**Powered below-elbow arm prosthesis, right side, medium adult size**

**Who and why**
- Prosthetics clinics fit it to adults who have lost the right hand. Muscle signals from the stump control it.
- Wearers want to hold, carry, pinch and turn things in two-handed daily work. The sound hand may set the grip beforehand.
- 100 arms a year, each socket shaped to the wearer's scan.

**What it must do**
- Power grip, pinch with the index finger, tripod pinch and key grip.
- 75 N round a 50 mm handle; 15 N in the key grip.
- Close fully within 2 s; turn the palm half a turn under power within 1 s.
- Handle 1 kg under power.
- Static loads: a 152 N bag in the hooked fingers, 32 N on a fingertip, 44 N across a finger, 40 N on the thumb tip from front or back.
- Keep its hold if power fails. One control stops every drive.
- Survive a knock on the back of a finger, yet push 5 N end on with a pointed finger.
- Run 10 hours on a charge.

**Limits**
- End of stump to index fingertip: 400 mm at most.
- Palm without thumb: 95 mm wide at most.
- Wrist and socket mouth: 50 mm round, the medium adult size; controls may project.
- Mass with socket: 1,350 g at most.
- Sweat inside the socket, dust and dirt on the hand, 5 to 35 °C. No washing or immersion.

**What it works with**
- Two muscle electrodes, 27 × 18 × 9 mm, supplied with 6 to 8.4 V.
- A 12 V medical adapter with a 5.5 × 2.1 mm plug. Nothing may move while charging.
- The hand and wrist come off the worn socket without tools.
- A white writing field at least 25 mm wide for the wearer's name.

The designer's answer:

**What the loads ask of the drives**

1. **The fingertip load sizes the finger drive.** A straight finger has its worst leverage. Through the coupled joints, 32 N on the tip acts at 130 mm, while the screw's pull has a lever of 8.5 mm: 32 × 130 / 8.5 = 490 N. The motor needs far less to grip, so the static load must bypass its gearhead.

2. **The hold must survive a flat battery.** A cord winch would need a brake for each digit. An M3 screw has a lead angle of 3.4°, below the friction angle of brass on greased steel, so it locks itself.

**Where five motors go**

3. **Finger motors lie in the palm.** Motor and screw reach 64 mm behind the knuckle; a first phalanx is only 40 mm between joints, so they can't go in the fingers. Four 13 mm motors lie side by side at about 20 mm spacing, in a palm 83 mm wide.

4. **The thumb carries its own motor.** It is 72 mm from root to outer joint, which holds the same module turned end for end. All five digits use the same milled housing, lead nut and drag link.

5. **The thumb swings by hand.** The sound hand is free to do it, and a sixth motor would crowd the palm. The bracket turns 68° on a steel post. A hardened ring clicks at the key, index-pinch and tripod places.

**Fingers that pull, yield and point**

6. **The housing closes the force loop.** The spindle's tip stands in a bronze cup in the 7075 housing, which takes the 490 N. A push on the finger's back goes through the spindle's collar and the motor's steel flange to a 2 mm cross pin.

7. **One motor bends two joints.** A brass drag link turns the first phalanx; a crossed stainless link bends the middle joint. At 32 N this link carries 32 × 41 / 4.0 = 330 N. Its eyes have 3.5 mm² of metal: 95 MPa.

8. **The fingers fold when knocked.** The crank pin can slide 6 mm in the phalanx against a spring of 3.2 N/mm, compressed 4.35 mm as fitted, so from 14 to 33 N. A rigid link would send the knock into the screw. The fold fades as the fist closes, and the thumb has none.

9. **Grip.** A finger's screw pulls 120 N at the driver's limit of 1.33 A. With 73% through the guide and a lever of 11.5 mm that is 1.0 N·m, or 22 N at 45 mm from the knuckle. The thumb is geared lower for 190 N: shut for the key grip, that gives 190 × 0.73 × 11.5 mm = 1.6 N·m, or 17 N at the tip pad's effective lever of 94 mm.

**A wrist with wires through its middle**

10. **The motor stands beside the axis.** On the axis it would block the wires, and its 0.25 N·m is less than the 0.34 N·m of 1 kg held 35 mm off the axis. A 17:41 spur pair gives 0.55 N·m after losses. At 14.5 mm centres the 16 mm motor clears the 12.5 mm slip ring by 0.25 mm, inside a 46 mm bore.

11. **Two 6903 bearings carry the hand.** 44 N across a straight finger acts 188 mm ahead of their middle: 8.3 N·m, or 1,200 N on each at 7 mm spacing. The motor's lock slips at 1.2 N·m and so protects the teeth.

12. **A grooved stem joins the wrist to the socket.** A 4 mm stainless slide drops into its groove and a dowel takes the torque. A thread would also hold, but the wrist's own torque could unscrew it. The button lies flush, so a table edge can't press it.

**Socket, battery and skin**

13. **The battery lies ahead of the stump.** The palm is full; the forearm has 68 mm between the latch's cap and the inner socket. A two-cell pack suits the electrodes directly.

14. **Two sockets.** A 3.2 mm inner one grips above the elbow; a 2.5 mm outer one carries the load. Both are printed in PETG straight from the scan. A carbon laminate is stiffer, but needs a form for each wearer.

**Making**

- Milled 7075: actuator housings, first phalanges, middle knuckles, chassis, thumb bracket and knuckle. Pockets have cutter radii, and bores are reamed from one end.
- Turned, then milled 7075: hand base, rotor hub, wrist housing, motor plate, coupling, socket ring and cap.
- Brass: milled lead nuts and drag links, turned and milled fold sliders, a hobbed wheel. The pinion is hobbed steel.
- Turned: bronze bushes and thrust cups, steel post and stud, stainless button.
- Stainless: laser-cut links with reamed eyes, a laser-cut and milled latch, milled and hardened detent parts, coiled springs.
- Printed ASA: shells, outer phalanges, battery cradle, elbow rest, clips. The thumb shell's bearing lands are milled afterwards.
- Moulded rubber: fingertip and palm pads, thumb tip, boot, mode key, electrode collars. The grip pads are cut flat.
- Cut from film, leather and phenolic sheet: white band and tab, strap, friction washer under the thumb's bracket.
- Etched and reflowed: hand board and power board.

**Bought parts**

Gear motors with spindles and encoders, wrist motor, slip ring, bearings, circlips, disc springs, battery, electrodes, coaxial connector, switch, reed sensor, magnet, jack, O-ring, pins, rivets, nuts, a washer, inserts and screws.

**Cables**

- Five poles cross the coupling: supply, ground, two signals and the switch line. Twelve ways cross the slip ring.
- Each digit has its own plug on the hand board. Only the thumb's lead flexes, in loops between clips.
- The electrode leads are 170 mm long, so they are plugged in while the inner socket is outside.
- The switch drives a transistor on the power board. With the hand off or on charge, that transistor is off.

**Assembly and service**

1. Build each finger on its housing; screw the four to the chassis with the board.
2. Pin the post in the hand base; stack bracket, detent and springs on it.
3. Add chassis, palm shell and thumb. The thumb's pins slip in and are held by set screws, so it comes off with hexagon keys once the boot and back shell are off and its lead is unplugged.
4. Build the wrist: bearings, wheel and motor go in from the socket end, the hub from the hand end. Close it with the coupling.
5. Join hand and wrist; fit back shell and boot.
6. Build latch, cradle, board and battery on the socket ring. Fit strap, elbow rest and jack to the outer socket, bond the ring into it, and screw the button to the latch.
7. Plug in the electrodes, swing in the inner socket, and latch the wrist.

**Check against the brief**

- 100 a year: met; only the rubber pieces need moulds.
- Four grips: met, with the thumb set by hand.
- 75 N power grip: 88 N estimated, to be tested. The supply lets two digits tighten at a time; the screws hold the others.
- 15 N key grip: 17 N estimated, to be tested.
- Closing in 2 s: not shown yet. At the pack's nominal 7.4 V the thumb is slowest, 64.5° at 38°/s = 1.7 s. At 6 V it would take about 1.7 × 7.4 / 6 = 2.1 s, so the controller calls the pack empty at 6.6 V, measured while the digits close: 1.7 × 7.4 / 6.6 = 1.9 s, to be timed with the boot on, as 38°/s is the unloaded motor's speed. How far boot and friction slow it has to be worked out from the motor's curve. No arm may be released without this setting.
- Half turn in 1 s: met, 180° at 245°/s = 0.73 s, and 0.82 s at 6.6 V.
- 1 kg: met at the wrist for an object centred in the grip, 0.55 N·m against 0.34; the digits' hold on it is to be tested.
- 152 N bag: to be tested. It tips the chassis foot and pulls each of its two M3 screws with 152 × 34.5 / (2 × 5.7) = 460 N.
- 32 N on a fingertip: to be tested. Missed on the straight little finger: its tip lies 45 mm beside the wrist axis, and 32 × 45 mm = 1.4 N·m slips the wrist's lock first, which is a question for the buyer.
- 44 N across a finger: to be tested on a straight one. Missed on a bent finger: more than 27 mm from the wrist axis, it slips the wrist's lock first. A firmer lock would no longer protect the gear teeth, so this is a question for the buyer.
- 40 N on the thumb: to be tested. From the back it presses the thumb link with 40 × 24 / 4.68 = 205 N; the link buckles at 275 N, a thin margin. If it bends in the test, it must be made thicker than 1.5 mm.
- Hold without power: met by the screws; the wrist holds up to 1.2 N·m. Between its stops the thumb's swing is held only by the click, which about 10 N on the thumb overcomes.
- One stop control: met, the power switch cuts the supply of all six motors.
- Knock on a finger: to be tested; an open finger folds, a closed fist doesn't. What the screw's collar and the cross pin take in a fist has to be worked out.
- 5 N end on: about 6 N estimated, to be tested.
- 10 hours: 1,200 mAh at an estimated mean of 105 mA gives 11 hours, to be tested. Ten hours take 1,050 mAh, so the cut-off at 6.6 V may leave 150 mAh unused.
- Stump to fingertip: met, 363 mm.
- Palm: met, 83 mm.
- Wrist and mouth: met on the bare wrist and at the mouth, 50 mm; missed over the white film, 50.6 mm. The film needs a recess 0.3 mm deep, which isn't in the model yet, or the buyer's leave. The power switch projects 10 mm.
- Mass: 1,310 g estimated (hand 500, wrist 370, socket 440), to be weighed, as only 40 g are left. In the socket, the two printed bodies take 250 g, ring, cap and latch 80, the battery 50 and the rest 60.
- Sweat, dirt and temperature: to be tested. The boot covers the thumb's root, but the finger joints have no seals. If grit wears the lead screws, the housings' slots need covers, which the model lacks.
- Electrodes and adapter: met, with 6.6 to 8.4 V from the pack and a 5.5 × 2.1 mm jack that takes 12 V. No movement on charge: met, as the power board's transistor is then off.
- Removal without tools: met, a fingertip on the button frees the stem.
- White field: met, 33 mm wide.

The printed sockets' strength across their layers and the boot's life, at its large stretch with the thumb open and opposed, also need tests.

To the buyer: may the wrist turn when 44 N press across a bent finger, or 32 N on the little fingertip? If not, a firmer lock and gear teeth to match it have to be worked out; the model that follows doesn't have them. And may the white film stand 0.3 mm proud of the 50 mm wrist? If not, the wrist housing needs the recess.

design.py (build123d, millimetres) builds the pieces and their assembly, and ends with product, the parts list, where each made piece names the folder of its shop programs. Its other words: bodies: what moves as one, the first standing still; joins: how the copies of a body hold; joints: a tree, each at 0 in the pose drawn; stops: copies that meet at the end of a range; loops: pins that close a linkage; couples: gears, screws, belts and cables; followers: pushed along until they touch; springs: their two ends; order: each copy with the way it comes from, and how far; show: about six seconds of the product at work; stands: false if it is held, hung or bolted down; mounted: what a wall, door or bench holds; slings: cloth or cord fast to two bodies; carries: the load of its use; yearly: how many are made in a year; spec: the ratings, loads, sizes and flows of such a product; aside: pushed off its place meanwhile; drives: what moves each axis; tools: tool points with their payload; harnesses: wires and cables with their ends, holds and runs, cut to length. Part 1 of 4:

FILE: design.py
"""Myoelectric below-elbow prosthesis, right side: a hand with five screw drives, a wrist rotator and a socket."""
import math
from bisect import bisect
from functools import cache
from itertools import accumulate

from build123d import *


# ---- Pose
AXIS_HEIGHT, ARM_TILT, ARM_ROLL, SOCKET_ROLL = 89.1, 9, 30, 44
# knuckle from the hand's base, knuckle toward the thumb, fan angle, flexion as it stands
FINGERS = {"index": (89, 23.5, 3, 39), "middle": (88, 4, 3, 38), "ring": (85, -16.5, 5, 39), "little": (81, -36.5, 7, 47)}
FINGER_PLANE = -4  # knuckles and spindles lie this far toward the back of the hand from the wrist axis
FINGER_TRAVEL = 90
THUMB_AXIS = (10, 15)  # toward the palm, toward the thumb
THUMB_LEAN, THUMB_PINCH, THUMB_SWING = 25, 57, 68  # the stop beside the palm, for the key grip; from there to face the index finger, and to the stop for the tripod
THUMB_ANGLE, THUMB_SHUT, THUMB_OPEN = 26, 12.5, 77  # from the swing axis
THUMB_TIP_BEND = 30

# ---- Screws and pins
PITCH = {2: 0.4, 2.5: 0.45, 3: 0.5, 4: 0.7}
CLEAR = {2: 2.2, 2.5: 2.7, 3: 3.4}
CAP_HEAD = {2: 3.8, 2.5: 4.5, 3: 5.5}  # ISO 4762
COUNTERBORE = {2: 4.2, 2.5: 5, 3: 6}
KEY = {2: 1.5, 2.5: 2, 3: 2.5}
SUNK_HEAD = 2.24  # ISO 10642, in diameters
SUNK_BELOW = 0.15  # a countersunk head lies this far under a round face
INSERT_LENGTH = {2: 4}
PIVOT, PIVOT_TIGHT, PIVOT_RUN, PIVOT_SLIP = 3, 2.98, 3.07, 3.03  # m6 pin; reamed to grip it, to run in a bush that closes as it is pressed, to slip in
LINK_PIN, LINK_PIN_TIGHT, LINK_PIN_RUN = 2.02, 2, 2.07  # oversize pin; reamed to grip it, to run
SHORT_PIN, LONG_PIN, WIDE_PIN, THUMB_PIN = 6, 12, 14, 24  # lengths; a collared punch sets each pin in the middle of its piece
SET_SCREW = (2, 2.5)
LEAD_IN, EDGE = 0.5, 0.3

# ---- Screw drive, one in each digit; x runs from the motor to the knuckle, y to the side of the drag link
MOTOR_D, MOTOR_LENGTH, MOTOR_FACE = 13, 29, -35
LEAD_TAB, LEAD_OFFSET = (3, 8.8, 4.4), 8  # the encoder's tab: length, reach from the axis, width; its leads run forward
MOTOR_GAP, MOTOR_PIN = 0.2, (-38.5, -4.5)  # a cross pin locks the gearhead's steel flange in the housing; the clamp only keeps it from rocking
THRUST_COLLAR, END_PLAY = (6, 1), 0.1  # the spindle floats in the gears: a grip presses its tip into the cup, a push on the digit's back its collar on the flange
SPINDLE_D, SPINDLE_LENGTH, JOURNAL, SPINDLE_PIVOT = 3, 26.4, 8, 2.2
NUT_BORE, NUT_PLAY, NUT_BORE_END = 7, 0.06, -7.7
CUP_FLANGE, CUP_FLOOR, CUP_END, CUP_SEAT_END, CUP_BORE = (6, 0.6), -5.8, -4.4, -3.6, 2.3
CUP_FACE = NUT_BORE_END - CUP_FLANGE[1]  # the nut homes on it, a degree past the open finger
THUMB_CUP_FACE, THUMB_CUP_CONE = -12.1, 0.2  # the thumb's nut homes on a longer cup, a degree past the open thumb; a drill's point leads the spindle in
NUT_FRONT, NUT_REAR, FIN_THICK, FIN_PIN, FIN_SLOT = 2.3, -5.7, 2.5, 9.5, 2.6
NUT_FLAT, FIN_ROOT, FIN_REAR = 1.6, 1.6, -3.7
FIN_SIDE = [(FIN_REAR, 0), (NUT_FRONT, 0), (NUT_FRONT, 11.8, 2.2), (-2.2, 11.8, 2.2), (FIN_REAR, 5)]
HOUSING_BACK, HOUSING_TOP, HOUSING_REAR = -7.5, 5, -44
GUIDE_FRONT, CLAMP_FRONT, EAR_FOOT, EAR_TOP = -7, -33.5, 6.6, 11
KNUCKLE_WIDTH, GUIDE_WIDTH, CLAMP_WIDTH, EAR_WIDTH = 7, 11, 15, 9
HOUSING_SIDE = [(HOUSING_REAR, HOUSING_BACK), (9, HOUSING_BACK, 3.5), (9, -2.2, 3), (2.5, HOUSING_TOP, 4), (CLAMP_FRONT, HOUSING_TOP, 2.2),
                (CLAMP_FRONT, EAR_TOP, 2), (HOUSING_REAR, EAR_TOP, 2)]
CLAMP_SCREWS = [(-41.2, 8.8), (-36.7, 8.8)]
HOUSING_SCREWS = (-16, -29)
BUSH_D, BUSH_PRESS = 4, 0.03
LINK_SLOT, LINK_SLOT_FLOOR = 1.7, 2.7

# ---- Fingers
CRANK, CRANK_ANGLE = 13, 35  # the drag link's pin on the first phalanx
DRAG_LENGTH, DRAG_EYE, DRAG_WIDTH, DRAG_WAIST, DRAG_FORK_DEPTH = 21.5, 4.6, 7, 4, 3.8
DRAG_WAIST_SPAN = (6, 15.5)
# A knock on a finger's back folds it by 33 degrees: the crank pin slides along a slot in the first phalanx, against a spring of 14 to 33 N.
# That keeps a pointed finger straight under 6 N, end on.
FOLD_TRAVEL, FOLD_SLOT, GUIDE_PIN_AT = 6, 2.1, 3.9
SLIDER_TONGUE, SLIDER_SHOULDER, SLIDER_SPIGOT = (-2.2, 2.5), 5.3, (4.7, 7)  # from the crank pin; the spigot's diameter and end
FOLD_SPRING, FOLD_SEAT, FOLD_RIB = (6.5, 0.8, 6, 17.4), 29, (27, 30.2)  # outside, wire, coils, free length, ends ground; its seat, in a rib across the channel
FOLD_RISE, SLIDER_TONGUE_TOP = 0.3, 2.9  # above the pins: the spring's axis, midway between coupling link and grip pad; the tongue's edge
RIB_NOTCH = (5, 9.5)  # width and floor of the notch that opens the spring's seat toward the pad
ANCHOR, ANCHOR_ANGLE = 7, -32  # the coupling link's pin on the housing
HORN, HORN_ANGLE = 6.3, 52  # and on the outer phalanx
LINK_THICK, LINK_WIDTH, LINK_EYE, LINK_BLEND = 1.5, 2.6, 4.4, 3
PHALANX_LENGTH, PHALANX_WIDTH, PHALANX_ROUND, BELLY = 40, 13.6, 3, 11.8
PHALANX_SIDE = [(-5.5, 5.5, 5), (-5.5, -5, 5), (12, -7.5, 20), (45.5, -6, 5.2), (45.5, 5, 5.2), (32, 5, 2.5), (29.3, BELLY, 3.5), (6, BELLY, 3.8), (6, 5.5, 2.2)]
CHANNEL, CHANNEL_FLOOR, WEB_SPAN, MILL_CORNER, RIB_CORNER, RIB_SLIT_FLOOR = 7.2, -5.1, (11.2, 32.5), 2.2, 1.6, -1.5
GRIP_PAD, GRIP_PAD_AT = (8, 10, 1), 23.5
PAD_SEAT = 0.5  # depth of the flat under the pad
# rows of a lofted body: x, y from, y to, z from, z to, height of the widest line, fullness below and above it
FINGERTIP_ROWS = [(7, -6, 6, -6.6, 6.6, 0, 3.2, 3.2), (14, -6.5, 6, -6.6, 6.6, 0, 2.8, 2.8), (21, -7, 5.5, -6.7, 6.7, 0, 2.6, 2.6),
                  (26, -7, 6, -7.3, 7.3, 0, 2.5, 2.5), (31, -5, 8.5, -7.2, 7.2, 0, 2.4, 2.4), (38, -2, 11, -7, 7, 0, 2.3, 2.3),
                  (43, 0.5, 12.5, -6.5, 6.5, 0, 2.2, 2.2)]
FINGERTIP_DOME, FINGERTIP_BEND, LITTLE_SHORTER = 6.5, 20, 7
FINGERTIP_FACE, FINGER_TANG, TANG_ROOT = FINGERTIP_ROWS[0][0], (18, 2.5), 1.6  # end and half height of the tang in the outer phalanx
TONGUE_SIDE = [(-5.2, -5.2, 5), (FINGERTIP_FACE, -5.2), (FINGERTIP_FACE, -FINGER_TANG[1], TANG_ROOT), (FINGER_TANG[0], -FINGER_TANG[1], 1), (*FINGER_TANG, 1),
               (FINGERTIP_FACE, FINGER_TANG[1], TANG_ROOT), (FINGERTIP_FACE, 7.9, 3), (1.6, 7.9, 3), (-5.2, 3, 4.6)]
TONGUE_WIDTH, TONGUE_SLOT_FLOOR = 6.7, 0.8  # narrower than its bush, which takes the side thrust
TIP_PAD_AT = (33, 6.2)

# ---- Thumb; x runs from its root to its tip, y outward, z to the back of the hand
THUMB_ROOT = (17, 18.5)  # along the swing axis and out from it
THUMB_CRANK_ANGLE, THUMB_MOTOR_TURN = -45, -90
THUMB_LENGTH = 72
THUMB_ANCHOR, THUMB_ANCHOR_ANGLE, THUMB_HORN, THUMB_HORN_ANGLE = 4, 124, 5.2, -82
THUMB_LINK_Z = -9.2  # 40 N on the thumb's back press its link with 205 N at most; it buckles at 275 N
BASE_TOP, FRICTION_THICK, FRICTION_D = 5, 1, 10
BRACKET_FOOT, BRACKET_END, BRACKET_WIDTH, BARREL_D, BRACKET_FLOOR = BASE_TOP + FRICTION_THICK, 30, 15, 11, 4.6
BARREL_END = 23.4
BRACKET_SIDE = [(BRACKET_FOOT, -11), (BARREL_END, -11), (BARREL_END, BRACKET_FLOOR), (BRACKET_END, BRACKET_FLOOR), (BRACKET_END, 12.8, 2), (BARREL_END, 12.8, 2.2),
                (BARREL_END, 24.9, 6.3), (10.6, 24.9, 6.3), (10.6, 7, 2.5), (BRACKET_FOOT, BRACKET_FLOOR)]
BRACKET_FLARE = 20  # from the barrel to the cheeks
TAIL_WIDTH, TAIL_REACH, TAIL_LENGTH, STOP_RADIUS, STOP_HOLE = 4, 9.5, 4, 8, 7.3
POST_D, POST_PLAY, POST_THREAD, POST_FOOT, POST_END, POST_RELIEF, POST_PIN_AT = 6, 0.04, 4, -1.7, 39.5, (3, 1.3), 1.7
POST_PIN_WAY, POST_PIN_SUNK = 2.1, 1  # the cross pin passes freely through the base's outer wall, and is tight only further in
POST_HEXAGON, POST_SHANK, POST_SEAT = 5, 5, 7.2  # across the flats for the clutch washer; under the springs; depth of its hole in the base
STUD, STUD_SOCKET, STUD_RELIEF = (3.8, 1.2, 1.8, 3.6), (1.3, 1), (1.5, 1.1)  # head, its height, journal, threaded length; key, depth; diameter, width
STUD_D, STUD_RUN = 2.65, 2.7
# The thumb clicks into its three places: a ridge on the keyed washer drops into a groove of the detent ring. It rides out at 0.5 N m (0.3 without friction),
# which is 10 N on the thumb, and puts 0.9 N m at most on the wrist, whose backlock holds 1.2.
DETENT_D, DETENT_THICK, DETENT_LUG, WASHER_THICK = 10.6, 2, 6.7, 2.5
GROOVE_DEPTH, RIDGE_HEIGHT, DETENT_GAP = 0.6, 0.4, 0.1  # both have flanks of 45 degrees
HEXAGON_PLAY, DETENT_OVER = 0.12, 1.5  # the end grooves lie so many degrees past their stops, which takes up most of the washer's play on the post
DISC_SPRING, DISCS = (5.2, 10, 0.25, 0.35), 12  # DIN 2093 C 10: bore, outside, thickness, height as set (0.55 free); in series, 55 N as set and 58 N on the crest
NUT_WASHER = (4.3, 9, 0.8)  # ISO 7089 M4; the nut clamps it on the post's shoulder, which sets the preload
DETENT_GROOVES = (-DETENT_OVER, THUMB_PINCH, THUMB_SWING + DETENT_OVER)
WASHER_AT = BARREL_END + DETENT_THICK + DETENT_GAP
STACK_AT = WASHER_AT + WASHER_THICK
POST_SHOULDER, HEXAGON_SPAN = STACK_AT + DISCS * DISC_SPRING[3], (WASHER_AT - LEAD_IN, STACK_AT - DETENT_GAP)
MAGNET, SENSOR, SENSOR_SCREW, SENSOR_GAP, SENSOR_TAPPED = (2, 2), ((-6.5, 2.5), 4, 4), -4.3, 0.8, 4.7  # the reed sensor's span, width and height
LOCK_NUT = (7, 3.2, 5)  # ISO 10511 M4
THUMB_ROWS = [(33, -13, 10.8, -12, 12, 0, 3.4, 2.5, 0.3), (44, -13, 10.8, -12, 12, 0, 3.4, 2.5, 0.3), (51, -9.3, 9.6, -12, 12, 0, 3.6, 3.2, 0),
              (63, -8.5, 8.4, -11.8, 11.8, 0, 4.4, 4.4, 0), (79, -6.8, 6.4, -11.6, 11.6, 0, 4.4, 4.4, 0)]
THUMB_WALL_END, THUMB_FORK, THUMB_CHEEK = 66, 19.6, 5.6
CHEEK_BUSH, CHEEK_BUSH_AT = (5, 2.4), 9.6  # seat, length; its inner end from the middle
THUMB_TONGUE, THUMB_TONGUE_BEVEL = (12, 15, 3), (2.8, 1)  # start, width, thickness; its edges fall away under the boot
THUMB_RELIEF = 38.5  # up to here the inner wall is left off, so that the shut thumb and its boot clear the palm
# In a grip the shell bears on the housing's shoulders and ears, by lands that are milled after printing; its printed walls stay clear of housing and motor.
LAND_PLAY, LAND_CUTTER, THUMB_MOTOR_GAP = 0.1, 2, 0.5
THUMB_LANDS = [(-EAR_FOOT - LAND_PLAY, CLAMP_WIDTH), (-EAR_TOP - LAND_PLAY, EAR_WIDTH)]
THUMB_LINK_WAY, THUMB_LEAD_WAY = (12.4, 9.6, 7.5), (5.4, 9.6)  # height, outer and inner wall; height, outer wall
LEAD_GRIP, CLIP_WIDTH, CLIP_WALL, CLIP_SCREW = 2, 4, 1, 4.1  # clips on the thumb's lead
BRACKET_CLIP_AT, CHASSIS_CLIP_AT = (15, 7), (25, 18)
PRINT_GAP = 0.3
THUMB_KNUCKLE_SIDE = [(-5.3, 5.3, 5), (-5.3, -2.2, 5), (-1, -7.7, 2), (2.8, -7.7, 2), (6.5, -3), (6.5, 5.3, 1)]
THUMB_KNUCKLE_Z, THUMB_BOSS_D = (-9.5, -7.5, 9.5), 5
TANG = (24, 4, 9)  # end, thickness, width
THUMB_TIP_ROWS = [(6.5, -7.4, 5, -9.7, 9.7, 0, 2.8, 2.8), (11, -8.7, 5, -10, 10, 0, 3, 3), (17, -8.5, 4.6, -9.8, 9.8, 0, 3, 3), (24, -4.6, 3.8, -9, 9, 0, 2.8, 2.8)]
THUMB_TIP_DOME, THUMB_TIP_LEAN = 6, 10
# sections of the boot in the thumb's plane: outer point, inner point, palm side, back side, fullness
BOOT_ROWS = [(8, -9, 38, -9, -13, 3, 4), (3.5, -1, 45, -1, -19.5, 9, 4), (1.5, 7, 48, 5, -18.5, 13.5, 3.4), (2.5, 16.5, 49.5, 10.5, -16.5, 15.5, 2.9),
             (8.5, 26, 50.5, 14.5, -15, 15.5, 2.7), (20, 33.5, 52, 17.5, -14.5, 15, 2.6), (31.5, 39, 54, 19.6, -14, 14.2, 2.7), (40, 43.3, 55.5, 21, -13.8, 13.8, 2.9)]
BOOT_CUFF, BOOT_WALL, BOOT_FOLDS, BOOT_FOLD_HEIGHT, BOOT_LEDGE, BOOT_LIP = (38.5, 42), 1, 8, 1.3, 3, 2
PLEAT_AT, PLEAT_RISE, PLEAT_TILT, PLEAT_GAP = (50, 13.8), 13, 30, 1  # the crease in the web, which unfolds as the thumb opens and swings
PLEAT_OUTLINE = [(25, -30), (-22, -30), (-6, 9.5, 10), (-26, 13.5, 20), (-47, 30), (25, 30)]  # how deep it runs
BOOT_TUCK = (12.5, 10)  # beyond this x and z of the hand, where the boot pulls, its rim passes through the shells and hooks under them

# ---- Palm; its rows have y toward the thumb and z toward the back of the hand
HAND_ROWS = [(0.2, -25.5, 25, -25, 25, 0, 2.1, 2.1), (7, -32.5, 29.5, -25.3, 25.3, 1, 2.5, 2.5), (16, -38, 33.5, -24, 25, 2, 2.9, 3),
             (28, -40.5, 35.9, -21, 25, 2, 3.2, 3.4), (42, -43.5, 36, -14.5, 25, 2, 4, 3.7), (56, -46.5, 36, -13.5, 24, 2, 4.1, 3.7),
             (68, -47, 34.6, -13.5, 22.6, 2, 5, 3.8), (80, -46.6, 33.6, -13.4, 19.2, 2, 5.6, 4.2), (92, -46, 33, -13, 14.2, 2, 5.6, 5.5)]
SHELL_WALL, PARTING, SEAM = 1.8, -7, 0.2
KNUCKLE_SLANT, PALM_FRONT, BACK_FRONT = 7.5, 72.3, 85.5
PALM_PAD, PALM_PAD_AT, PALM_PAD_CORNER = (25, 61, 1), (57, -11.5), 4
SHELL_SCREWS = [(69, 14.7, -17.5), (64, -24.5, -17.5), (13, -22, -13)]  # along, toward the thumb, seat of the head
SHELL_WEB = 30  # reaches past the wall from every boss
SHELL_BOSS_D, COLLAR, BRACKET_ROOM_D = 6.8, 4, 18.6
HEEL_CONE = (42, 12, 18)  # radii and length of the cone that ends the opening under the boot
HEEL_BREAK = 4  # the same cone, set back, blunts the edge beside the thumb
THUMB_OPENING = [(9.3, BRACKET_WIDTH, 3), (5.4, KNUCKLE_WIDTH, 7)]  # under the boot: start, width of what passes when opposed, room on the thumb's side
THUMB_OPENING_END = 38
BACK_TONGUE, BACK_TONGUE_TOP = [(12.5, 22), (24, 22), (24, 40), (3.5, 40)], 12  # behind the thumb the back shell reaches up to the boot
WINDOW_SPAN, WINDOW_TOP = (-24, 0), 14.2
GRIP_CENTRE = (75, 35, 0)
CHASSIS_FACE, CHASSIS_THICK = FINGER_PLANE + HOUSING_BACK, 3.5
CHASSIS_BACK = CHASSIS_FACE - CHASSIS_THICK
CHASSIS_OUTLINE = [(BASE_TOP, -13), (11, -13, 3), (20, -23, 4), (32, -24, 6), (48, -36.5, 4), (69, -38.5, 3), (77, 10, 10), (77, 28, 3), (55, 28.5, 4), (36, 20.5, 6),
                   (22, 20.5, 4), (11, 13, 3), (BASE_TOP, 13)]
CHASSIS_WINDOW = [(14, -6.5, 3.2), (20.5, -15, 3.2), (32, -15, 3.2), (32, 11.5, 3.2), (22, 11.5, 3.2), (14, 5.5, 3.2)]
FOOT_END, FOOT_TOP, FOOT_TAPPED, FOOT_SCREWS = 11, -5.3, 7.2, [(-9.3, -6.5), (-9.3, 6.5)]
# the foot, and two ribs that run on from it between the motors, past the window
CHASSIS_RIBS = [(BASE_TOP, -20.6), (36, -23.4, 1), (36, -19.6, 1), (21, -18.4, 3.2), (FOOT_END, -4, 3.2), (FOOT_END, 4, 3.2), (22, 15.2, 3.2), (42, 14.4, 1), (42, 18, 1), (BASE_TOP, 19.5)]
SEAT_RIB, SEAT_PLAY = (57, 60, 1), 0.1  # the rib whose notches clock the housings: from, to, height
HOUSING_SCREW_SEAT = 1.5  # metal under the head
BOARD_BOSS = (5, 1)
HAND_BOARD_THICK = 1
HAND_BOARD = [(38, -31.5, 1), (59, -31.5, 1), (59, -19, 1.5), (74.5, -19, 2), (74.5, 9.5, 2), (63, 9.5, 1.5), (63, 17.5, 1), (50, 17.5, 1.5), (46, 21, 1.5), (46, 26.5, 1), (38, 26.5, 1)]
HAND_BOARD_HOLES = [(49, -28), (71.6, -5), (48.3, 13.5)]
PLUG_ROW = 41.3
HAND_PLUGS = {"wrist": (PLUG_ROW, -3.5, 270), "index": (56.5, 14.2, 180), "middle": (PLUG_ROW, 9.5, 270), "ring": (PLUG_ROW, -16.5, 270), "little": (PLUG_ROW, -26.5, 270),
              "thumb": (PLUG_ROW, 20.4, 270)}
MODE_SWITCH, MODE_SWITCH_HEIGHT, KEY_LEAN = (70.3, 3), 1.6, 0.22
MODE_KEY, KEY_STEM, KEY_HOLE = (10, 0.8), (2.5, 2.6), 7  # diameters, and depths under the back of the hand

# ---- Wrist; z runs from the hand to the elbow, x toward the thumb, y toward the palm
WRIST_D, WRIST_BORE, NECK_D, HUB_D, BASE_D, SPIGOT_D = 50, 46, 44, 46, 47, 40
SLIP_FIT = 0.05
RING_END, SPIGOT_END, HUB_FLOOR, HUB_END, NECK_START, NECK_END, TUBE_START, TUBE_END, WRIST_END = 3, 11, 12.5, 18, 18.5, 30, 34, 86, 89
BASE_BORE, HUB_BORE = 14, 7  # the base passes the slip ring's plug
HUB_SCREW_Z, HUB_SCREW_ANGLES, HUB_TAPPED = 7.2, (90, 210, 330), 6
BEARING = (17, 30, 7, 21.2)  # 6903: bore, outside, width, inner ring
BEARING_AT, BEARING_PRESS, LIP_BORE, HUB_SHOULDER_D = 20, 0.01, 26.5, 20.6
BEARINGS_END = BEARING_AT + 2 * BEARING[2]
BORE_CLIP, SHAFT_CLIP = (31.4, 1.3, 1.2), (11.5, 1.1, 1)  # DIN 472 30 and DIN 471 12: groove, its width, ring
BORE_CLIP_LUGS, SHAFT_CLIP_LUGS = (4.8, 3, 2, 5.5), (3.3, 1.8, 1.7, 3.3)  # lug, widest section, plier hole, gap as fitted
GEAR_ROOM_D, PLATE_AT, PLATE_THICK, PLATE_SEAT, PLATE_PLAY = 32, 46.5, 2.5, 45, 0.04
MODULE, WHEEL_TEETH, PINION_TEETH, BACKLASH = 0.5, 41, 17, 0.06
GEAR_CENTRES = MODULE * (WHEEL_TEETH + PINION_TEETH) / 2
WHEEL_SPAN, WHEEL_HUB_D, HEXAGON, SHAFT_END_D, SHAFT_END = (39, 43), 19, 13, 12, 46
# The pinion runs by a bush under its teeth on a pin in the motor plate's outrigger, which takes the tooth force of 125 N at most; the motor's shaft only turns it.
PINION_SPAN, PINION_END, PINION_HUB_D, PINION_BUSH_END, PINION_SEAT_END = (38.8, 43.3), 46.3, 7, 41.4, 42
OUTRIGGER_D, OUTRIGGER_FACE, OUTRIGGER_WIDTH, OUTRIGGER_FOOT, OUTRIGGER_EYE = 44, -19.6, 14, (35.5, 38.5), 6.8
OUTRIGGER_ROOM, OUTRIGGER_FLOOR = (44.8, 20, 5.5), 35  # diameter, width and corner of its pocket in the housing
GEARMOTOR = (16, 36, 6, 3, 7)  # diameter, length, pilot, shaft, shaft length
GEARMOTOR_FLAT, GEARMOTOR_SCREWS, GEARMOTOR_TAPPED, PINION_PLAY = 1, 6, 4.5, 0.03
PLATE_SCREW_CIRCLE, PLATE_SCREW_ANGLES, PLATE_TAPPED = 19.8, (50, 130, 230, 310), 6.5
SLIP_RING = (12.5, 39, 68, 9.5, 1.5)  # diameter, rotor's end, stator's end, screws from the axis, flange
BAND_SPAN, BAND_THICK, BAND_SEAM_ANGLE, BAND_GAP, BAND_HOLE = (34, 67), 0.3, 68, 1, 11.5
TAB_SPAN, TAB_ARC, TAB_ANGLE = (3.2, 17), 25, 83
TUBE_GROOVE, TUBE_GROOVE_D, TUBE_GROOVE_EDGE = (79.1, 79.6), 49.4, 0.2  # the fine line round the tube, ahead of the coupling; both its edges are broken
SWITCH_Z, SWITCH_THREAD, SWITCH_PITCH, SWITCH_SEAT, SWITCH_DEPTH, SWITCH_CAP = 55, 8, 0.5, WRIST_D / 2, 10, (11, 10)
COUPLING_START, COUPLING_RECESS_D, MOTOR_NOTCH = 79.5, 33, 17.5
COUPLING_SCREW_Z, COUPLING_SCREW_ANGLES = 82.6, (60, 125, 235, 300)
STEM_D, STEM_PLAY, STEM_GROOVE_D, STEM_END, STEM_CONE, DOWEL_RADIUS, DOWEL_OUT = 18, 0.04, 14.4, 109, 2.2, 19.4, 5
STEM_SEAL, STEM_ROOM_END = (15, 2), 109.5  # O-ring 15 x 2: the stem's cone squeezes it by 13%, and it holds the stem against the latch
SEAL_GROOVE, SEAL_GROOVE_D = (106.6, 108.75), STEM_SEAL[0] + 2 * STEM_SEAL[1]  # keeps the O-ring in the cap while the hand is off
COAX = (8, 105, 4, 113, 119)  # body, plug's face, pin, pin's end, socket's end
COAX_HEAD, COAX_WAYS = ((-5, 8), 15, 81), {"ring": (4.8, 10), "switch": (-1.8, 2)}  # span, width and face of the plug's head; place and pins of its two JST SH sockets
COAX_FLANGE, COAX_FLOAT = (17, 1), 0.4
SH_PLUG = (2.8, 2.5)  # JST SH: thickness, depth in its socket; 1 wider than its number of pins

# ---- Socket
SOCKET_RING_D, SOCKET_START, LATCH_FLOOR, SOCKET_RING_END, CAP_END, BOND_GAP = 44, 90, 96, 100.2, 112, 0.2
CAP_SEAT = (41.5, 102.2)  # diameter and end of the rim that centres the cap
BOND_GROOVE = (91, 2, 0.6)  # start, width, depth
LATCH_THICK, LATCH_TRAVEL, LATCH_HOLE, LATCH_PLAY = 4, 2.2, 19, 0.3
LATCH_HALF, LATCH_HEEL, LATCH_SHOULDER, LATCH_TONGUE, LATCH_END = 12.5, -11, 14.5, 4, 21.6
LATCH_Z = LATCH_FLOOR + SLIP_FIT
LATCH_SPRING = (3.9, 0.6, 8.5, 10.5)  # outside, wire, fitted, free
SPRING_SLOT = 5.8
BUTTON, BUTTON_NECK, BUTTON_TAPPED = (8, 3.8), (3.8, 2.6), 4.9  # diameters and heights: the button lies flush with the socket, so only a fingertip in the slot presses it
BUTTON_SLOT = (27, 9)
CAP_SCREWS = [(x, y) for x in (-15.8, 15.8) for y in (-7, 7)]
CAP_SCREW_SEAT, CAP_TAPPED = 105, 6
CRADLE_SCREWS = [(-17.5, 0), (17.5, 0)]
BATTERY, BATTERY_AT = (12.5, 34, 52), (-2.7, 121)
CRADLE_WALL, CRADLE_FLANGE, CRADLE_D, CRADLE_HOLE, CRADLE_END, CRADLE_TONGUE, BARB, BARB_LENGTH = 1.5, 2.5, 43.6, 15, 156, 10, 0.8, 3
POWER_BOARD, POWER_BOARD_AT = (36, 38, 1.6), (9, 147)
POWER_BOARD_HOLES = [(-14.5, -6), (14.5, -6)]
SOCKET_ROWS = [(SOCKET_START, -25, 25, -25, 25, 0, 2, 2), (110, -27, 26, -29.5, 25, -2, 2, 2), (143, -31, 30.5, -36, 27, -4.5, 2, 2), (178, -35, 35, -41, 31, -5, 2, 2),
               (200, -37.8, 37.8, -43.6, 33.4, -5, 2, 2), (215, -39.7, 39.7, -44.7, 36, -4.7, 2, 2), (235, -42.5, 42.5, -45, 61, -2.5, 2, 2.6), (257, -45, 45, -42, 80, 3, 2, 3),
               (279, -46, 47, -36, 88, 9, 2, 3), (300, -45, 46, -24, 90, 17, 2, 3), (319, -41, 42, -9, 90, 25, 2, 3), (332, -36, 37, 2, 90, 31, 2, 3),
               (344, -29, 30, 15, 90, 37, 2, 3)]
SOCKET_WALL, LINER_GAP, LINER_WALL = 2.5, 0.4, 3.2
LINER_ROWS = [(194, -22, 22, -23, 23.5, 1, 2, 2), (204, -26, 26, -29, 29, 0, 2, 2.1), (213, -29.5, 29.5, -33.5, 32, -1, 2, 2.2), (222, -34, 34, -38, 39, -2, 2, 2.2),
              (232, -37.5, 37.5, -40.5, 55, -2.5, 2, 2.4), (243, -39.4, 39.4, -40.6, 66, -1, 2, 2.7)]  # the stump's end and the flared lip
LINER_DOME, LINER_FOOT_D, LINER_BED, LINER_FLEX = 13, 20, 248, 0.9  # from the bed on it lies in the outer socket, with room for its wings to spring
LINER_SWING = ((215, 0, 60), 25)  # it is swung in about this point
SOCKET_TRIM = [(213, 100), (211, 21, 8), (242, 26, 60), (286, 35, 40), (314, 21, 15), (322, -30), (360, -30), (360, 100)]
LINER_TRIM = [(215, 100), (215, 45), (262, 46.5, 100), (305, 53, 30), (330, 36, 20), (337, -10), (360, -10), (360, 100)]
LINER_TRIM_ROLL = 6  # the outer wing stands higher
LINER_RIM_ROUND = 1
ELECTRODE, ELECTRODE_X, ELECTRODE_SUNK, ELECTRODE_BOSS, ELECTRODE_ROUND, ELECTRODE_SOCKET = (27, 18, 9), 205, 5, (2, 9), (4, 1.5), 2.1
COLLAR_WALL = 1  # of the rubber roll that seals an electrode in its window and lets it follow the muscle
LINER_SCREWS = [(point, (ahead, side * 0.3, -1)) for point, ahead in (((257, 0, 0), 0), ((285, 0, 20), 0.5)) for side in (-1, 1)]  # a point within and the way out
SLEEVE_NUT, LINER_LAND, LINER_GRIP = (4.5, 2.3, 10, 0.8), (8, 2.8), 5.3  # barrel and flange; diameter and depth of the face where the sockets meet; depth of the flange
DRAIN = (2, (0, 0.2, -1))
LINER_SCREW_SEAT = 0.5  # depth of the spot face; the tip then stays 0.5 short of the skin
JACK_WAY, JACK_D, JACK_BOSS, JACK_NUT = ((160, 0, -5), (0, 0.2, -1)), 8, (15, 3), (10, 2)
STRAP_WIDTH, STRAP_THICK, STRAP_RADIUS, STRAP_RIVET_ANGLE, STRAP_END, STRAP_CORNER, STRAP_SEAT = 14, 2, 38.5, 27, 7, 5, 2.5
STRAP_CENTRE, STRAP_TURN = (209, 0, -4.6), (36, -5.5, 8)
RIVET, RIVET_SAG = (4, 11, 1.6), 0.25  # shank, cap, its height; the inner cap bridges the curve
REST_SPAN, REST_WIDTH, REST_DEPTH, REST_SIDEWAYS, REST_ROLL = (229, 280), 24, 46, 0, 4

# ---- Half sections of turned pieces, (radius, z, chamfer): the outside with z rising, the inside with z falling
BUSH_OUTSIDE = [((BUSH_D + BUSH_PRESS) / 2, z, 0.2) for z in (-KNUCKLE_WIDTH / 2, KNUCKLE_WIDTH / 2)]
BUSH_INSIDE = [(PIVOT_RUN / 2, z) for z in (KNUCKLE_WIDTH / 2, -KNUCKLE_WIDTH / 2)]
CUP_OUTSIDE = [(CUP_FLANGE[0] / 2, CUP_FACE), (CUP_FLANGE[0] / 2, NUT_BORE_END), ((BUSH_D + BUSH_PRESS) / 2, NUT_BORE_END), ((BUSH_D + BUSH_PRESS) / 2, CUP_END, EDGE)]
CUP_INSIDE = [(0, CUP_END), (0, CUP_FLOOR), (CUP_BORE / 2, CUP_FLOOR), (CUP_BORE / 2, CUP_FACE, EDGE)]
THUMB_CUP_OUTSIDE = [(CUP_FLANGE[0] / 2, THUMB_CUP_FACE), *CUP_OUTSIDE[1:]]
THUMB_CUP_INSIDE = [*CUP_INSIDE[:-1], (CUP_BORE / 2, CUP_FACE + THUMB_CUP_CONE), (CLEAR[SPINDLE_D] / 2, CUP_FACE), (CLEAR[SPINDLE_D] / 2, THUMB_CUP_FACE, EDGE)]
SLIDER_OUTSIDE = [(FOLD_SPRING[0] / 2, SLIDER_TONGUE[0]), (FOLD_SPRING[0] / 2, SLIDER_SHOULDER), (SLIDER_SPIGOT[0] / 2, SLIDER_SHOULDER), (SLIDER_SPIGOT[0] / 2, SLIDER_SPIGOT[1], LEAD_IN)]
CHEEK_BUSH_OUTSIDE = [((CHEEK_BUSH[0] - SLIP_FIT) / 2, 0), ((CHEEK_BUSH[0] - SLIP_FIT) / 2, CHEEK_BUSH[1], 0.2)]
CHEEK_BUSH_INSIDE = [(PIVOT_RUN / 2, z) for z in (CHEEK_BUSH[1], 0)]
STUD_OUTSIDE = [(STUD[0] / 2, -STUD[2] - STUD[1]), (STUD[0] / 2, -STUD[2]), (STUD_D / 2, -STUD[2]), (STUD_D / 2, 0), (STUD_RELIEF[0] / 2, 0), (STUD_RELIEF[0] / 2, STUD_RELIEF[1]),
                (1, STUD_RELIEF[1]), (1, STUD[3], EDGE)]
POST_SECTION = [((POST_D - POST_PLAY) / 2, POST_FOOT, LEAD_IN), ((POST_D - POST_PLAY) / 2, HEXAGON_SPAN[1], EDGE), (POST_SHANK / 2 - POST_PLAY, HEXAGON_SPAN[1]),
                (POST_SHANK / 2 - POST_PLAY, POST_SHOULDER), (POST_RELIEF[0] / 2, POST_SHOULDER),
                (POST_RELIEF[0] / 2, POST_SHOULDER + POST_RELIEF[1]), (POST_THREAD / 2, POST_SHOULDER + POST_RELIEF[1]), (POST_THREAD / 2, POST_END, LEAD_IN)]
BASE_OUTSIDE = [(BASE_D / 2, -BASE_TOP, EDGE), (BASE_D / 2, RING_END, EDGE), ((SPIGOT_D - SLIP_FIT) / 2, RING_END), ((SPIGOT_D - SLIP_FIT) / 2, SPIGOT_END, LEAD_IN)]
BASE_INSIDE = [(BASE_BORE / 2, SPIGOT_END, 1), (BASE_BORE / 2, -BASE_TOP, LEAD_IN)]
HEXAGON_START, HEXAGON_BLANK_D, SHAFT_GROOVE_END = BEARINGS_END - 0.2, 14.6, WHEEL_SPAN[1] + SHAFT_CLIP[2]
HUB_OUTSIDE = [(HUB_D / 2, RING_END, EDGE), (HUB_D / 2, HUB_END, 1), (HUB_SHOULDER_D / 2, HUB_END), (HUB_SHOULDER_D / 2, BEARING_AT), ((BEARING[0] + BEARING_PRESS) / 2, BEARING_AT),
               ((BEARING[0] + BEARING_PRESS) / 2, HEXAGON_START, LEAD_IN), (HEXAGON_BLANK_D / 2, HEXAGON_START), (HEXAGON_BLANK_D / 2, SHAFT_GROOVE_END - SHAFT_CLIP[1], EDGE),
               (SHAFT_CLIP[0] / 2, SHAFT_GROOVE_END - SHAFT_CLIP[1]), (SHAFT_CLIP[0] / 2, SHAFT_GROOVE_END), (SHAFT_END_D / 2, SHAFT_GROOVE_END), (SHAFT_END_D / 2, SHAFT_END, LEAD_IN)]
HUB_INSIDE = [(HUB_BORE / 2, SHAFT_END), (HUB_BORE / 2, HUB_FLOOR), (SPIGOT_D / 2, HUB_FLOOR), (SPIGOT_D / 2, RING_END, LEAD_IN)]
TUBE_OUTSIDE = [(NECK_D / 2, NECK_START, LEAD_IN), (NECK_D / 2, NECK_END), (WRIST_D / 2, TUBE_START), (WRIST_D / 2, TUBE_GROOVE[0], TUBE_GROOVE_EDGE),
                *((TUBE_GROOVE_D / 2, z) for z in TUBE_GROOVE), (WRIST_D / 2, TUBE_GROOVE[1], TUBE_GROOVE_EDGE), (WRIST_D / 2, TUBE_END, EDGE)]
GEAR_ROOM_START = BEARINGS_END + 4
TUBE_INSIDE = [(WRIST_BORE / 2, TUBE_END, LEAD_IN), (WRIST_BORE / 2, PLATE_AT + PLATE_THICK), (PLATE_SEAT / 2, PLATE_AT + PLATE_THICK - LEAD_IN), (PLATE_SEAT / 2, PLATE_AT),
               (GEAR_ROOM_D / 2, PLATE_AT), (GEAR_ROOM_D / 2, GEAR_ROOM_START + 1), (BEARING[1] / 2, GEAR_ROOM_START),
               (BEARING[1] / 2, BEARINGS_END + BORE_CLIP[1]), (BORE_CLIP[0] / 2, BEARINGS_END + BORE_CLIP[1]), (BORE_CLIP[0] / 2, BEARINGS_END), (BEARING[1] / 2, BEARINGS_END),
               (BEARING[1] / 2, BEARING_AT), (LIP_BORE / 2, BEARING_AT), (LIP_BORE / 2, NECK_START)]
OUTRIGGER_END, OUTRIGGER_THROAT = (z - PLATE_AT for z in OUTRIGGER_FOOT)
PLATE_OUTSIDE = [(OUTRIGGER_D / 2, OUTRIGGER_END), (OUTRIGGER_D / 2, 0), ((PLATE_SEAT - PLATE_PLAY) / 2, LEAD_IN), ((PLATE_SEAT - PLATE_PLAY) / 2, PLATE_THICK)]
PLATE_INSIDE = [((SLIP_RING[0] + SLIP_FIT) / 2, PLATE_THICK, EDGE), ((SLIP_RING[0] + SLIP_FIT) / 2, OUTRIGGER_END)]
PINION_BUSH_OUTSIDE = [((BUSH_D + BUSH_PRESS) / 2, PINION_SPAN[0]), ((BUSH_D + BUSH_PRESS) / 2, PINION_BUSH_END, 0.2)]
PINION_BUSH_INSIDE = [(PIVOT_RUN / 2, z) for z in (PINION_BUSH_END, PINION_SPAN[0])]
STEM_GROOVE_END = LATCH_FLOOR + LATCH_THICK + 3 * SLIP_FIT
COUPLING_OUTSIDE = [((WRIST_BORE - SLIP_FIT) / 2, COUPLING_START, LEAD_IN), ((WRIST_BORE - SLIP_FIT) / 2, TUBE_END), (WRIST_D / 2, TUBE_END, EDGE), (WRIST_D / 2, WRIST_END, EDGE),
                    ((STEM_D - STEM_PLAY) / 2, WRIST_END), ((STEM_D - STEM_PLAY) / 2, LATCH_FLOOR), (STEM_GROOVE_D / 2, LATCH_FLOOR), (STEM_GROOVE_D / 2, STEM_GROOVE_END),
                    ((STEM_D - STEM_PLAY) / 2, STEM_GROOVE_END), ((STEM_D - STEM_PLAY) / 2, STEM_END - 1.5 * STEM_CONE), (STEM_D / 2 - STEM_CONE, STEM_END)]
COUPLING_INSIDE = [(COAX[0] / 2, STEM_END, EDGE), (COAX[0] / 2, TUBE_END), (COUPLING_RECESS_D / 2, TUBE_END), (COUPLING_RECESS_D / 2, COUPLING_START, LEAD_IN)]
SOCKET_RING_OUTSIDE = [(WRIST_D / 2, WRIST_END, EDGE), (WRIST_D / 2, SOCKET_START), (SOCKET_RING_D / 2, SOCKET_START), (SOCKET_RING_D / 2, BOND_GROOVE[0]),
                       (SOCKET_RING_D / 2 - BOND_GROOVE[2], BOND_GROOVE[0]), (SOCKET_RING_D / 2 - BOND_GROOVE[2], sum(BOND_GROOVE[:2])), (SOCKET_RING_D / 2, sum(BOND_GROOVE[:2])),
                       (SOCKET_RING_D / 2, CAP_SEAT[1], EDGE)]
SOCKET_RING_INSIDE = [(CAP_SEAT[0] / 2, CAP_SEAT[1], EDGE), (CAP_SEAT[0] / 2, SOCKET_RING_END), (STEM_D / 2, SOCKET_RING_END), (STEM_D / 2, WRIST_END, LEAD_IN)]
CAP_OUTSIDE = [((CAP_SEAT[0] - STEM_PLAY) / 2, SOCKET_RING_END, EDGE), ((CAP_SEAT[0] - STEM_PLAY) / 2, CAP_END, LEAD_IN)]
CAP_INSIDE = [(COAX_FLANGE[0] / 2 + COAX_FLOAT, CAP_END), (COAX_FLANGE[0] / 2 + COAX_FLOAT, CAP_END - COAX_FLANGE[1]), (COAX[0] / 2, CAP_END - COAX_FLANGE[1]),
              (COAX[0] / 2, STEM_ROOM_END), (STEM_SEAL[0] / 2, STEM_ROOM_END), (STEM_SEAL[0] / 2, SEAL_GROOVE[1]), (SEAL_GROOVE_D / 2, SEAL_GROOVE[1]),
              (SEAL_GROOVE_D / 2, SEAL_GROOVE[0]), (STEM_D / 2, SEAL_GROOVE[0]), (STEM_D / 2, SOCKET_RING_END, EDGE)]
BUTTON_OUTSIDE = [(BUTTON_NECK[0] / 2, 0), (BUTTON_NECK[0] / 2, BUTTON_NECK[1]), (BUTTON[0] / 2, BUTTON_NECK[1]), (BUTTON[0] / 2, BUTTON[1], EDGE)]
BUTTON_INSIDE = [(CLEAR[2] / 2, BUTTON[1], SUNK_HEAD - CLEAR[2] / 2), (CLEAR[2] / 2, 0)]


# ---- Places
UP, DOWN = (Align.CENTER, Align.CENTER, Align.MIN), (Align.CENTER, Align.CENTER, Align.MAX)
FAR = 150  # past everything that is cut
ARM = Pos(0, 0, AXIS_HEIGHT) * Rot(0, ARM_TILT, 0) * Rot(-ARM_ROLL, 0, 0)
HAND = ARM * Rot(0, 0, 180)  # x to the fingertips, y out of the palm, z toward the thumb
ALONG_ARM = Location(Plane((0, 0, 0), x_dir=(0, 0, 1), z_dir=(1, 0, 0)))
FOLD_AXIS = Pos(0, FOLD_RISE) * ALONG_ARM  # the fold slider and its spring, from the crank pin
WRIST = ARM * ALONG_ARM
SOCKET = ARM * Rot(SOCKET_ROLL, 0, 0)
WRIST_IN_SOCKET = Rot(-SOCKET_ROLL, 0, 0) * ALONG_ARM
SWING = Pos(0, *THUMB_AXIS) * Rot(90 - THUMB_LEAN, 0, 0)  # the thumb bracket in the hand
PLEAT = SWING * Pos(*PLEAT_AT) * Rot(0, 0, PLEAT_RISE) * Rot(-PLEAT_TILT, 0, 0)
TIP_PAD = Pos(*TIP_PAD_AT) * Rot(0, 0, FINGERTIP_BEND) * Rot(-90, 0, 0)  # the pad in the outer phalanx
PALM_PAD_PLANE = Plane(Pos(PALM_PAD_AT[0], 0, PALM_PAD_AT[1]) * Rot(0, KNUCKLE_SLANT, 0) * Rot(-90, 0, 0))
STRAP = Pos(*STRAP_CENTRE) * Rot(*STRAP_TURN)  # in the socket; the strap bends about its x
RIVET_SEATS = [Rot(side * STRAP_RIVET_ANGLE, 0, 0) * Pos(0, 0, STRAP_RADIUS + STRAP_THICK) for side in (-1, 1)]
POWER_BOARD_SEAT = Location(Plane((POWER_BOARD_AT[0], 0, POWER_BOARD_AT[1]), x_dir=(0, -1, 0), z_dir=(1, 0, 0)))


def polar(radius, angle):
    return Vector(radius, 0).rotate(Axis.Z, angle)


def heading(way):
    return math.degrees(math.atan2(way.Y, way.X))


def facing(origin, way):
    """A place whose z points along way."""
    return Location(Plane(origin, z_dir=way))


def radial(radius, angle, z):
    """A place on a round face of the wrist, its z outward and its x along the arm."""
    return Rot(0, 0, angle) * Location(Plane((radius, 0, z), x_dir=(0, 0, 1), z_dir=(1, 0, 0)))


def knuckle(name):
    """A finger's housing in the hand."""
    along, across, fan, _ = FINGERS[name]
    return Pos(along, FINGER_PLANE, across) * Rot(0, fan, 0)


def on_skin(solid, inside, way):
    """The place where a line from within leaves a body, its z square to the skin and its x toward the elbow."""
    point, normal = max(solid.find_intersection_points(Axis(inside, way)), key=lambda hit: hit[0].dot(Vector(way)))
    return Location(Plane(point, x_dir=Vector(1, 0, 0) - normal * normal.X, z_dir=normal))


CRANK_PIN, ANCHOR_PIN, HORN_PIN = polar(CRANK, CRANK_ANGLE), polar(ANCHOR, ANCHOR_ANGLE), polar(HORN, HORN_ANGLE)
FOLD_FITTED, FOLD_SLOT_END = round(FOLD_SEAT - CRANK_PIN.X - SLIDER_SHOULDER, 2), CRANK_PIN + (GUIDE_PIN_AT + FOLD_TRAVEL, 0)
LINK_LENGTH = (Vector(PHALANX_LENGTH, 0) + HORN_PIN - ANCHOR_PIN).length
THUMB_CRANK_PIN = Vector(THUMB_ROOT) + polar(CRANK, THUMB_CRANK_ANGLE)
THUMB_ANCHOR_PIN = Vector(THUMB_ROOT) + polar(THUMB_ANCHOR, THUMB_ANCHOR_ANGLE)
THUMB_JOINT = Vector(THUMB_ROOT) + polar(THUMB_LENGTH, THUMB_ANGLE)
THUMB_HORN_PIN = polar(THUMB_HORN, THUMB_HORN_ANGLE)
THUMB_LINK_SPAN = THUMB_JOINT + THUMB_HORN_PIN.rotate(Axis.Z, THUMB_ANGLE - THUMB_TIP_BEND) - THUMB_ANCHOR_PIN
STOP_OFFSET = math.degrees(math.asin((TAIL_WIDTH + PIVOT) / 2 / STOP_RADIUS))
POST_IN_BASE = Vector(THUMB_AXIS[1], THUMB_AXIS[0])
POST_PIN = radial(BASE_D / 2, heading(POST_IN_BASE), -POST_PIN_AT)
POST_TURN = THUMB_LEAN - 90 - heading(POST_IN_BASE)  # brings the post's cross hole in line with the base's
SENSOR_SEAT = Pos(POST_IN_BASE - (0, 0, BASE_TOP)) * Rot(0, 0, THUMB_LEAN + THUMB_SWING - 90) * Pos(0, -TAIL_REACH - SENSOR_GAP - SENSOR[1] / 2) * Rot(180, 0, 0)
MAGNET_SEAT = facing((BRACKET_FOOT + TAIL_LENGTH / 2, -TAIL_REACH, 0), (0, -1, 0))
# set screws on the thumb's three pins: where each bears on its pin, and how deep that lies
CHEEK_MIDDLE = (BRACKET_WIDTH + CHANNEL) / 4

BRACKET_SET_SCREWS = [(facing(Vector(THUMB_ROOT) + (0, PIVOT / 2, CHEEK_MIDDLE), (0, 1, 0)), BRACKET_SIDE[6][1] - THUMB_ROOT[1] - PIVOT / 2),
                      (facing(THUMB_CRANK_PIN + (LINK_PIN / 2, 0, CHEEK_MIDDLE), (1, 0, 0)), BRACKET_END - THUMB_CRANK_PIN.X - LINK_PIN / 2)]
KNUCKLE_SET_SCREW = (facing((0, PIVOT / 2, 0), (0, 1, 0)), THUMB_KNUCKLE_SIDE[0][1] - PIVOT / 2)
STOPS_IN_BASE = [POST_IN_BASE + polar(STOP_RADIUS, 180 + THUMB_LEAN + turn) for turn in (-STOP_OFFSET, THUMB_SWING + STOP_OFFSET)]
HOUSING_SCREW_SEATS = [facing((x, HOUSING_BACK - HOUSING_SCREW_SEAT, 0), (0, -1, 0)) for x in HOUSING_SCREWS]
PLATE_SCREWS = [polar(PLATE_SCREW_CIRCLE, angle) for angle in PLATE_SCREW_ANGLES]
MOTOR_SCREWS = [Vector(-GEAR_CENTRES, side * GEARMOTOR_SCREWS) for side in (-1, 1)]
SLIP_RING_SCREWS = [Vector(0, side * SLIP_RING[3]) for side in (-1, 1)]
SHELL_INSERTS = [facing((along, y, across_), (0, -1, 0)) for (along, across_, _), y in zip(SHELL_SCREWS, (CHASSIS_FACE, CHASSIS_FACE, PARTING))]
HUB_SCREWS = [radial(HUB_D / 2 - 2 * SUNK_BELOW, angle, HUB_SCREW_Z) for angle in HUB_SCREW_ANGLES]
COUPLING_SCREWS = [radial(WRIST_D / 2 - SUNK_BELOW, angle, COUPLING_SCREW_Z) for angle in COUPLING_SCREW_ANGLES]
SWITCH = radial(SWITCH_SEAT, 0, SWITCH_Z)
BAND = Rot(0, 0, BAND_SEAM_ANGLE + 180)
BUTTON_SEAT = facing((0, LATCH_END, LATCH_THICK / 2), (0, 1, 0))
BRACKET_CLIP = Pos(*BRACKET_CLIP_AT, BRACKET_WIDTH / 2) * Rot(0, 0, -90)
CHASSIS_CLIP = Pos(CHASSIS_CLIP_AT[0], CHASSIS_BACK, CHASSIS_CLIP_AT[1]) * Rot(90, 0, 180)
ELECTRODE_MOUTH = Pos(COLLAR_WALL - SEAM - ELECTRODE[0] / 2, 0, ELECTRODE_SOCKET) * Rot(0, -90, 0)
SPRING_FOOT = LATCH_HEEL - LATCH_SPRING[2]


def both_sides(half):
    """An outline from its half on +x."""
    return half + [(-x, *rest) for x, *rest in reversed(half)]


LATCH_OUTLINE = both_sides([(LATCH_HALF, LATCH_HEEL, 3), (LATCH_HALF, LATCH_SHOULDER, 3), (LATCH_TONGUE, LATCH_SHOULDER, 1), (LATCH_TONGUE, LATCH_END, 1)])
LATCH_POCKET = both_sides([(SPRING_SLOT / 2, SPRING_FOOT, 1.1), (SPRING_SLOT / 2, LATCH_HEEL - LATCH_TRAVEL), (LATCH_HALF + LATCH_PLAY, LATCH_HEEL - LATCH_TRAVEL, MILL_CORNER),
                           (LATCH_HALF + LATCH_PLAY, LATCH_SHOULDER, MILL_CORNER), (LATCH_TONGUE + LATCH_PLAY, LATCH_SHOULDER, 1.5), (LATCH_TONGUE + LATCH_PLAY, SOCKET_RING_D)])


# ---- Features
def outline(corners, plane=Plane.XY):
    """A polygon on a plane; a corner with a third number is rounded to that radius."""
    with BuildSketch(mode=Mode.PRIVATE) as sketch:
        Polygon(*[corner[:2] for corner in corners], align=None)
        for x, y, radius in (corner for corner in corners if len(corner) == 3):
            fillet(sketch.vertices().sort_by_distance((x, y, 0))[0], radius)
    face = sketch.sketch.face()
    return plane * (face if face.normal_at().Z > 0 else -face)


def slab(corners, width, mode=Mode.ADD):
    """A side outline, extruded equally to both sides."""
    extrude(outline(corners, Plane.XY.offset(-width / 2)), width, mode=mode)


def turned(section, mode=Mode.ADD):
    """A half section of (radius, z), revolved about z."""
    revolve(outline(chamfered(section), Plane.XZ), Axis.Z, mode=mode)


def chamfered(section):
    """The corners of a half section; one with a third number is chamfered by that much."""
    points = []
    for before, corner, after in zip(section[-1:] + section[:-1], section, section[1:] + section[:1]):
        here = Vector(corner[:2])
        ends = [here + (Vector(other[:2]) - here).normalized() * corner[2] for other in (before, after)] if len(corner) == 3 else [here]
        points += [(end.X, end.Y) for end in ends]
    return points


def block(xs, ys, zs, mode=Mode.ADD, at=Location()):
    """A box between limits."""
    with Locations(at * Pos(*(sum(span) / 2 for span in (xs, ys, zs)))):
        Box(*(abs(span[1] - span[0]) for span in (xs, ys, zs)), mode=mode)


def across(width):
    return -width / 2, width / 2


def rod(place, diameter, start, end, mode=Mode.ADD):
    """A cylinder along the z of a place."""
    with Locations(place * Pos(0, 0, (start + end) / 2)):
        Cylinder(diameter / 2, abs(end - start), mode=mode)


def drill(place, diameter, depth):
    rod(place, diameter, -depth, 0, Mode.SUBTRACT)


def through(point, diameter):
    rod(Pos(Vector(point)), diameter, -FAR, FAR, Mode.SUBTRACT)


def mouth(place, diameter):
    """The lead-in of a hole that runs into a place against its z."""
    with Locations(place):
        Cone(diameter / 2 - EDGE, diameter / 2 + EDGE, 2 * EDGE, align=DOWN, mode=Mode.SUBTRACT)


def pin_hole(point, diameter, face):
    """A reamed hole along z, with a lead-in on the face that its pin or bush goes in by."""
    through(point, diameter)
    mouth(facing(Vector(point) + (0, 0, face), (0, 0, face)), diameter)


def solid_section(outside):
    return [(0, outside[0][1]), *outside, (0, outside[-1][1])]


def hexagon_section(across_flats, height):
    return outline([tuple(polar(across_flats / math.sqrt(3), 60 * k))[:2] for k in range(6)], Plane.XY.offset(height))


def tap_drill_depth(size, depth):
    return depth + 3 * PITCH[size]


def tap(place, size, depth):
    """A blind thread with its drilled run-out."""
    drill(place, size, depth)
    drill(place, size - PITCH[size], tap_drill_depth(size, depth))


def countersink(place, size, depth):
    """The seat of an ISO 10642 screw whose top lies at the place."""
    head = SUNK_HEAD * size
    drill(place, CLEAR[size], depth)
    with Locations(place * Pos(0, 0, LEAD_IN)):
        Cone(size / 2, head / 2 + LEAD_IN, (head - size) / 2 + LEAD_IN, align=DOWN, mode=Mode.SUBTRACT)


def gear_outline(teeth, plane):
    """Involute teeth of 20 degrees, one of them on +x."""
    pitch = MODULE * teeth / 2
    base, root, tip = pitch * math.cos(math.radians(20)), pitch - 1.25 * MODULE, pitch + MODULE
    unwound = lambda radius: math.tan(angle := math.acos(min(base / radius, 1))) - angle
    half = lambda radius: math.degrees((math.pi * MODULE / 2 - BACKLASH) / (2 * pitch) + unwound(pitch) - unwound(radius))
    radii = [base + (tip - base) * (k / 4) ** 1.5 for k in range(5)]
    edges = []
    for middle in (360 * k / teeth for k in range(teeth)):
        for side in (-1, 1):
            edges.append(Edge.make_spline([polar(r, middle + side * half(r)) for r in ([root] + radii[1:] if base - root < 0.1 else radii)]))
            if base - root >= 0.1:
                edges.append(Edge.make_line(polar(root, middle + side * half(root)), polar(base, middle + side * half(base))))
        edges.append(Edge.make_three_point_arc(*(polar(tip, middle + side * half(tip)) for side in (-1, 0, 1))))
        edges.append(Edge.make_three_point_arc(*(polar(root, middle + turn) for turn in (half(root), 180 / teeth, 360 / teeth - half(root)))))
    face = Face(Wire(edges))
    return plane * (face if face.normal_at().Z > 0 else -face)


# ---- Lofted bodies
def section(x, y0, y1, z0, z1, mid, below, above, slimmer=0):
    """The outline across x, widest at the height mid. Fullness 2 is an ellipse, 6 nearly a rectangle; toward y0 it may be less."""
    y, half, edges, steps = (y0 + y1) / 2, (y1 - y0) / 2, [], 12
    for high, fullness in ((z1 - mid, above), (z0 - mid, below)):
        turns = [(k * math.pi / 400, 2 / (fullness - slimmer * (k > 200))) for k in range(401)]
        rise = [math.sin(t) ** power if 0 < k < 400 else 0 for k, (t, power) in enumerate(turns)]
        fine = [Vector(x, y + half * math.copysign(abs(math.cos(t)) ** power, math.cos(t)), mid + high * r) for (t, power), r in zip(turns, rise)]
        run = [0, *accumulate((b - a).length for a, b in zip(fine, fine[1:]))]
        spots = [(bisect(run, s := run[-1] * k / steps) - 1, s) for k in range(1, steps)]
        points = [fine[0], *(fine[i] + (fine[i + 1] - fine[i]) * ((s - run[i]) / (run[i + 1] - run[i])) for i, s in spots), fine[-1]]
        ways = [Vector(0, 0, math.copysign(run[-1] / steps, way * high)) for way in (1, -1)]
        edges.append(Edge.make_spline(points, ways, parameters=list(range(steps + 1)), scale=False))
    return Wire(edges)
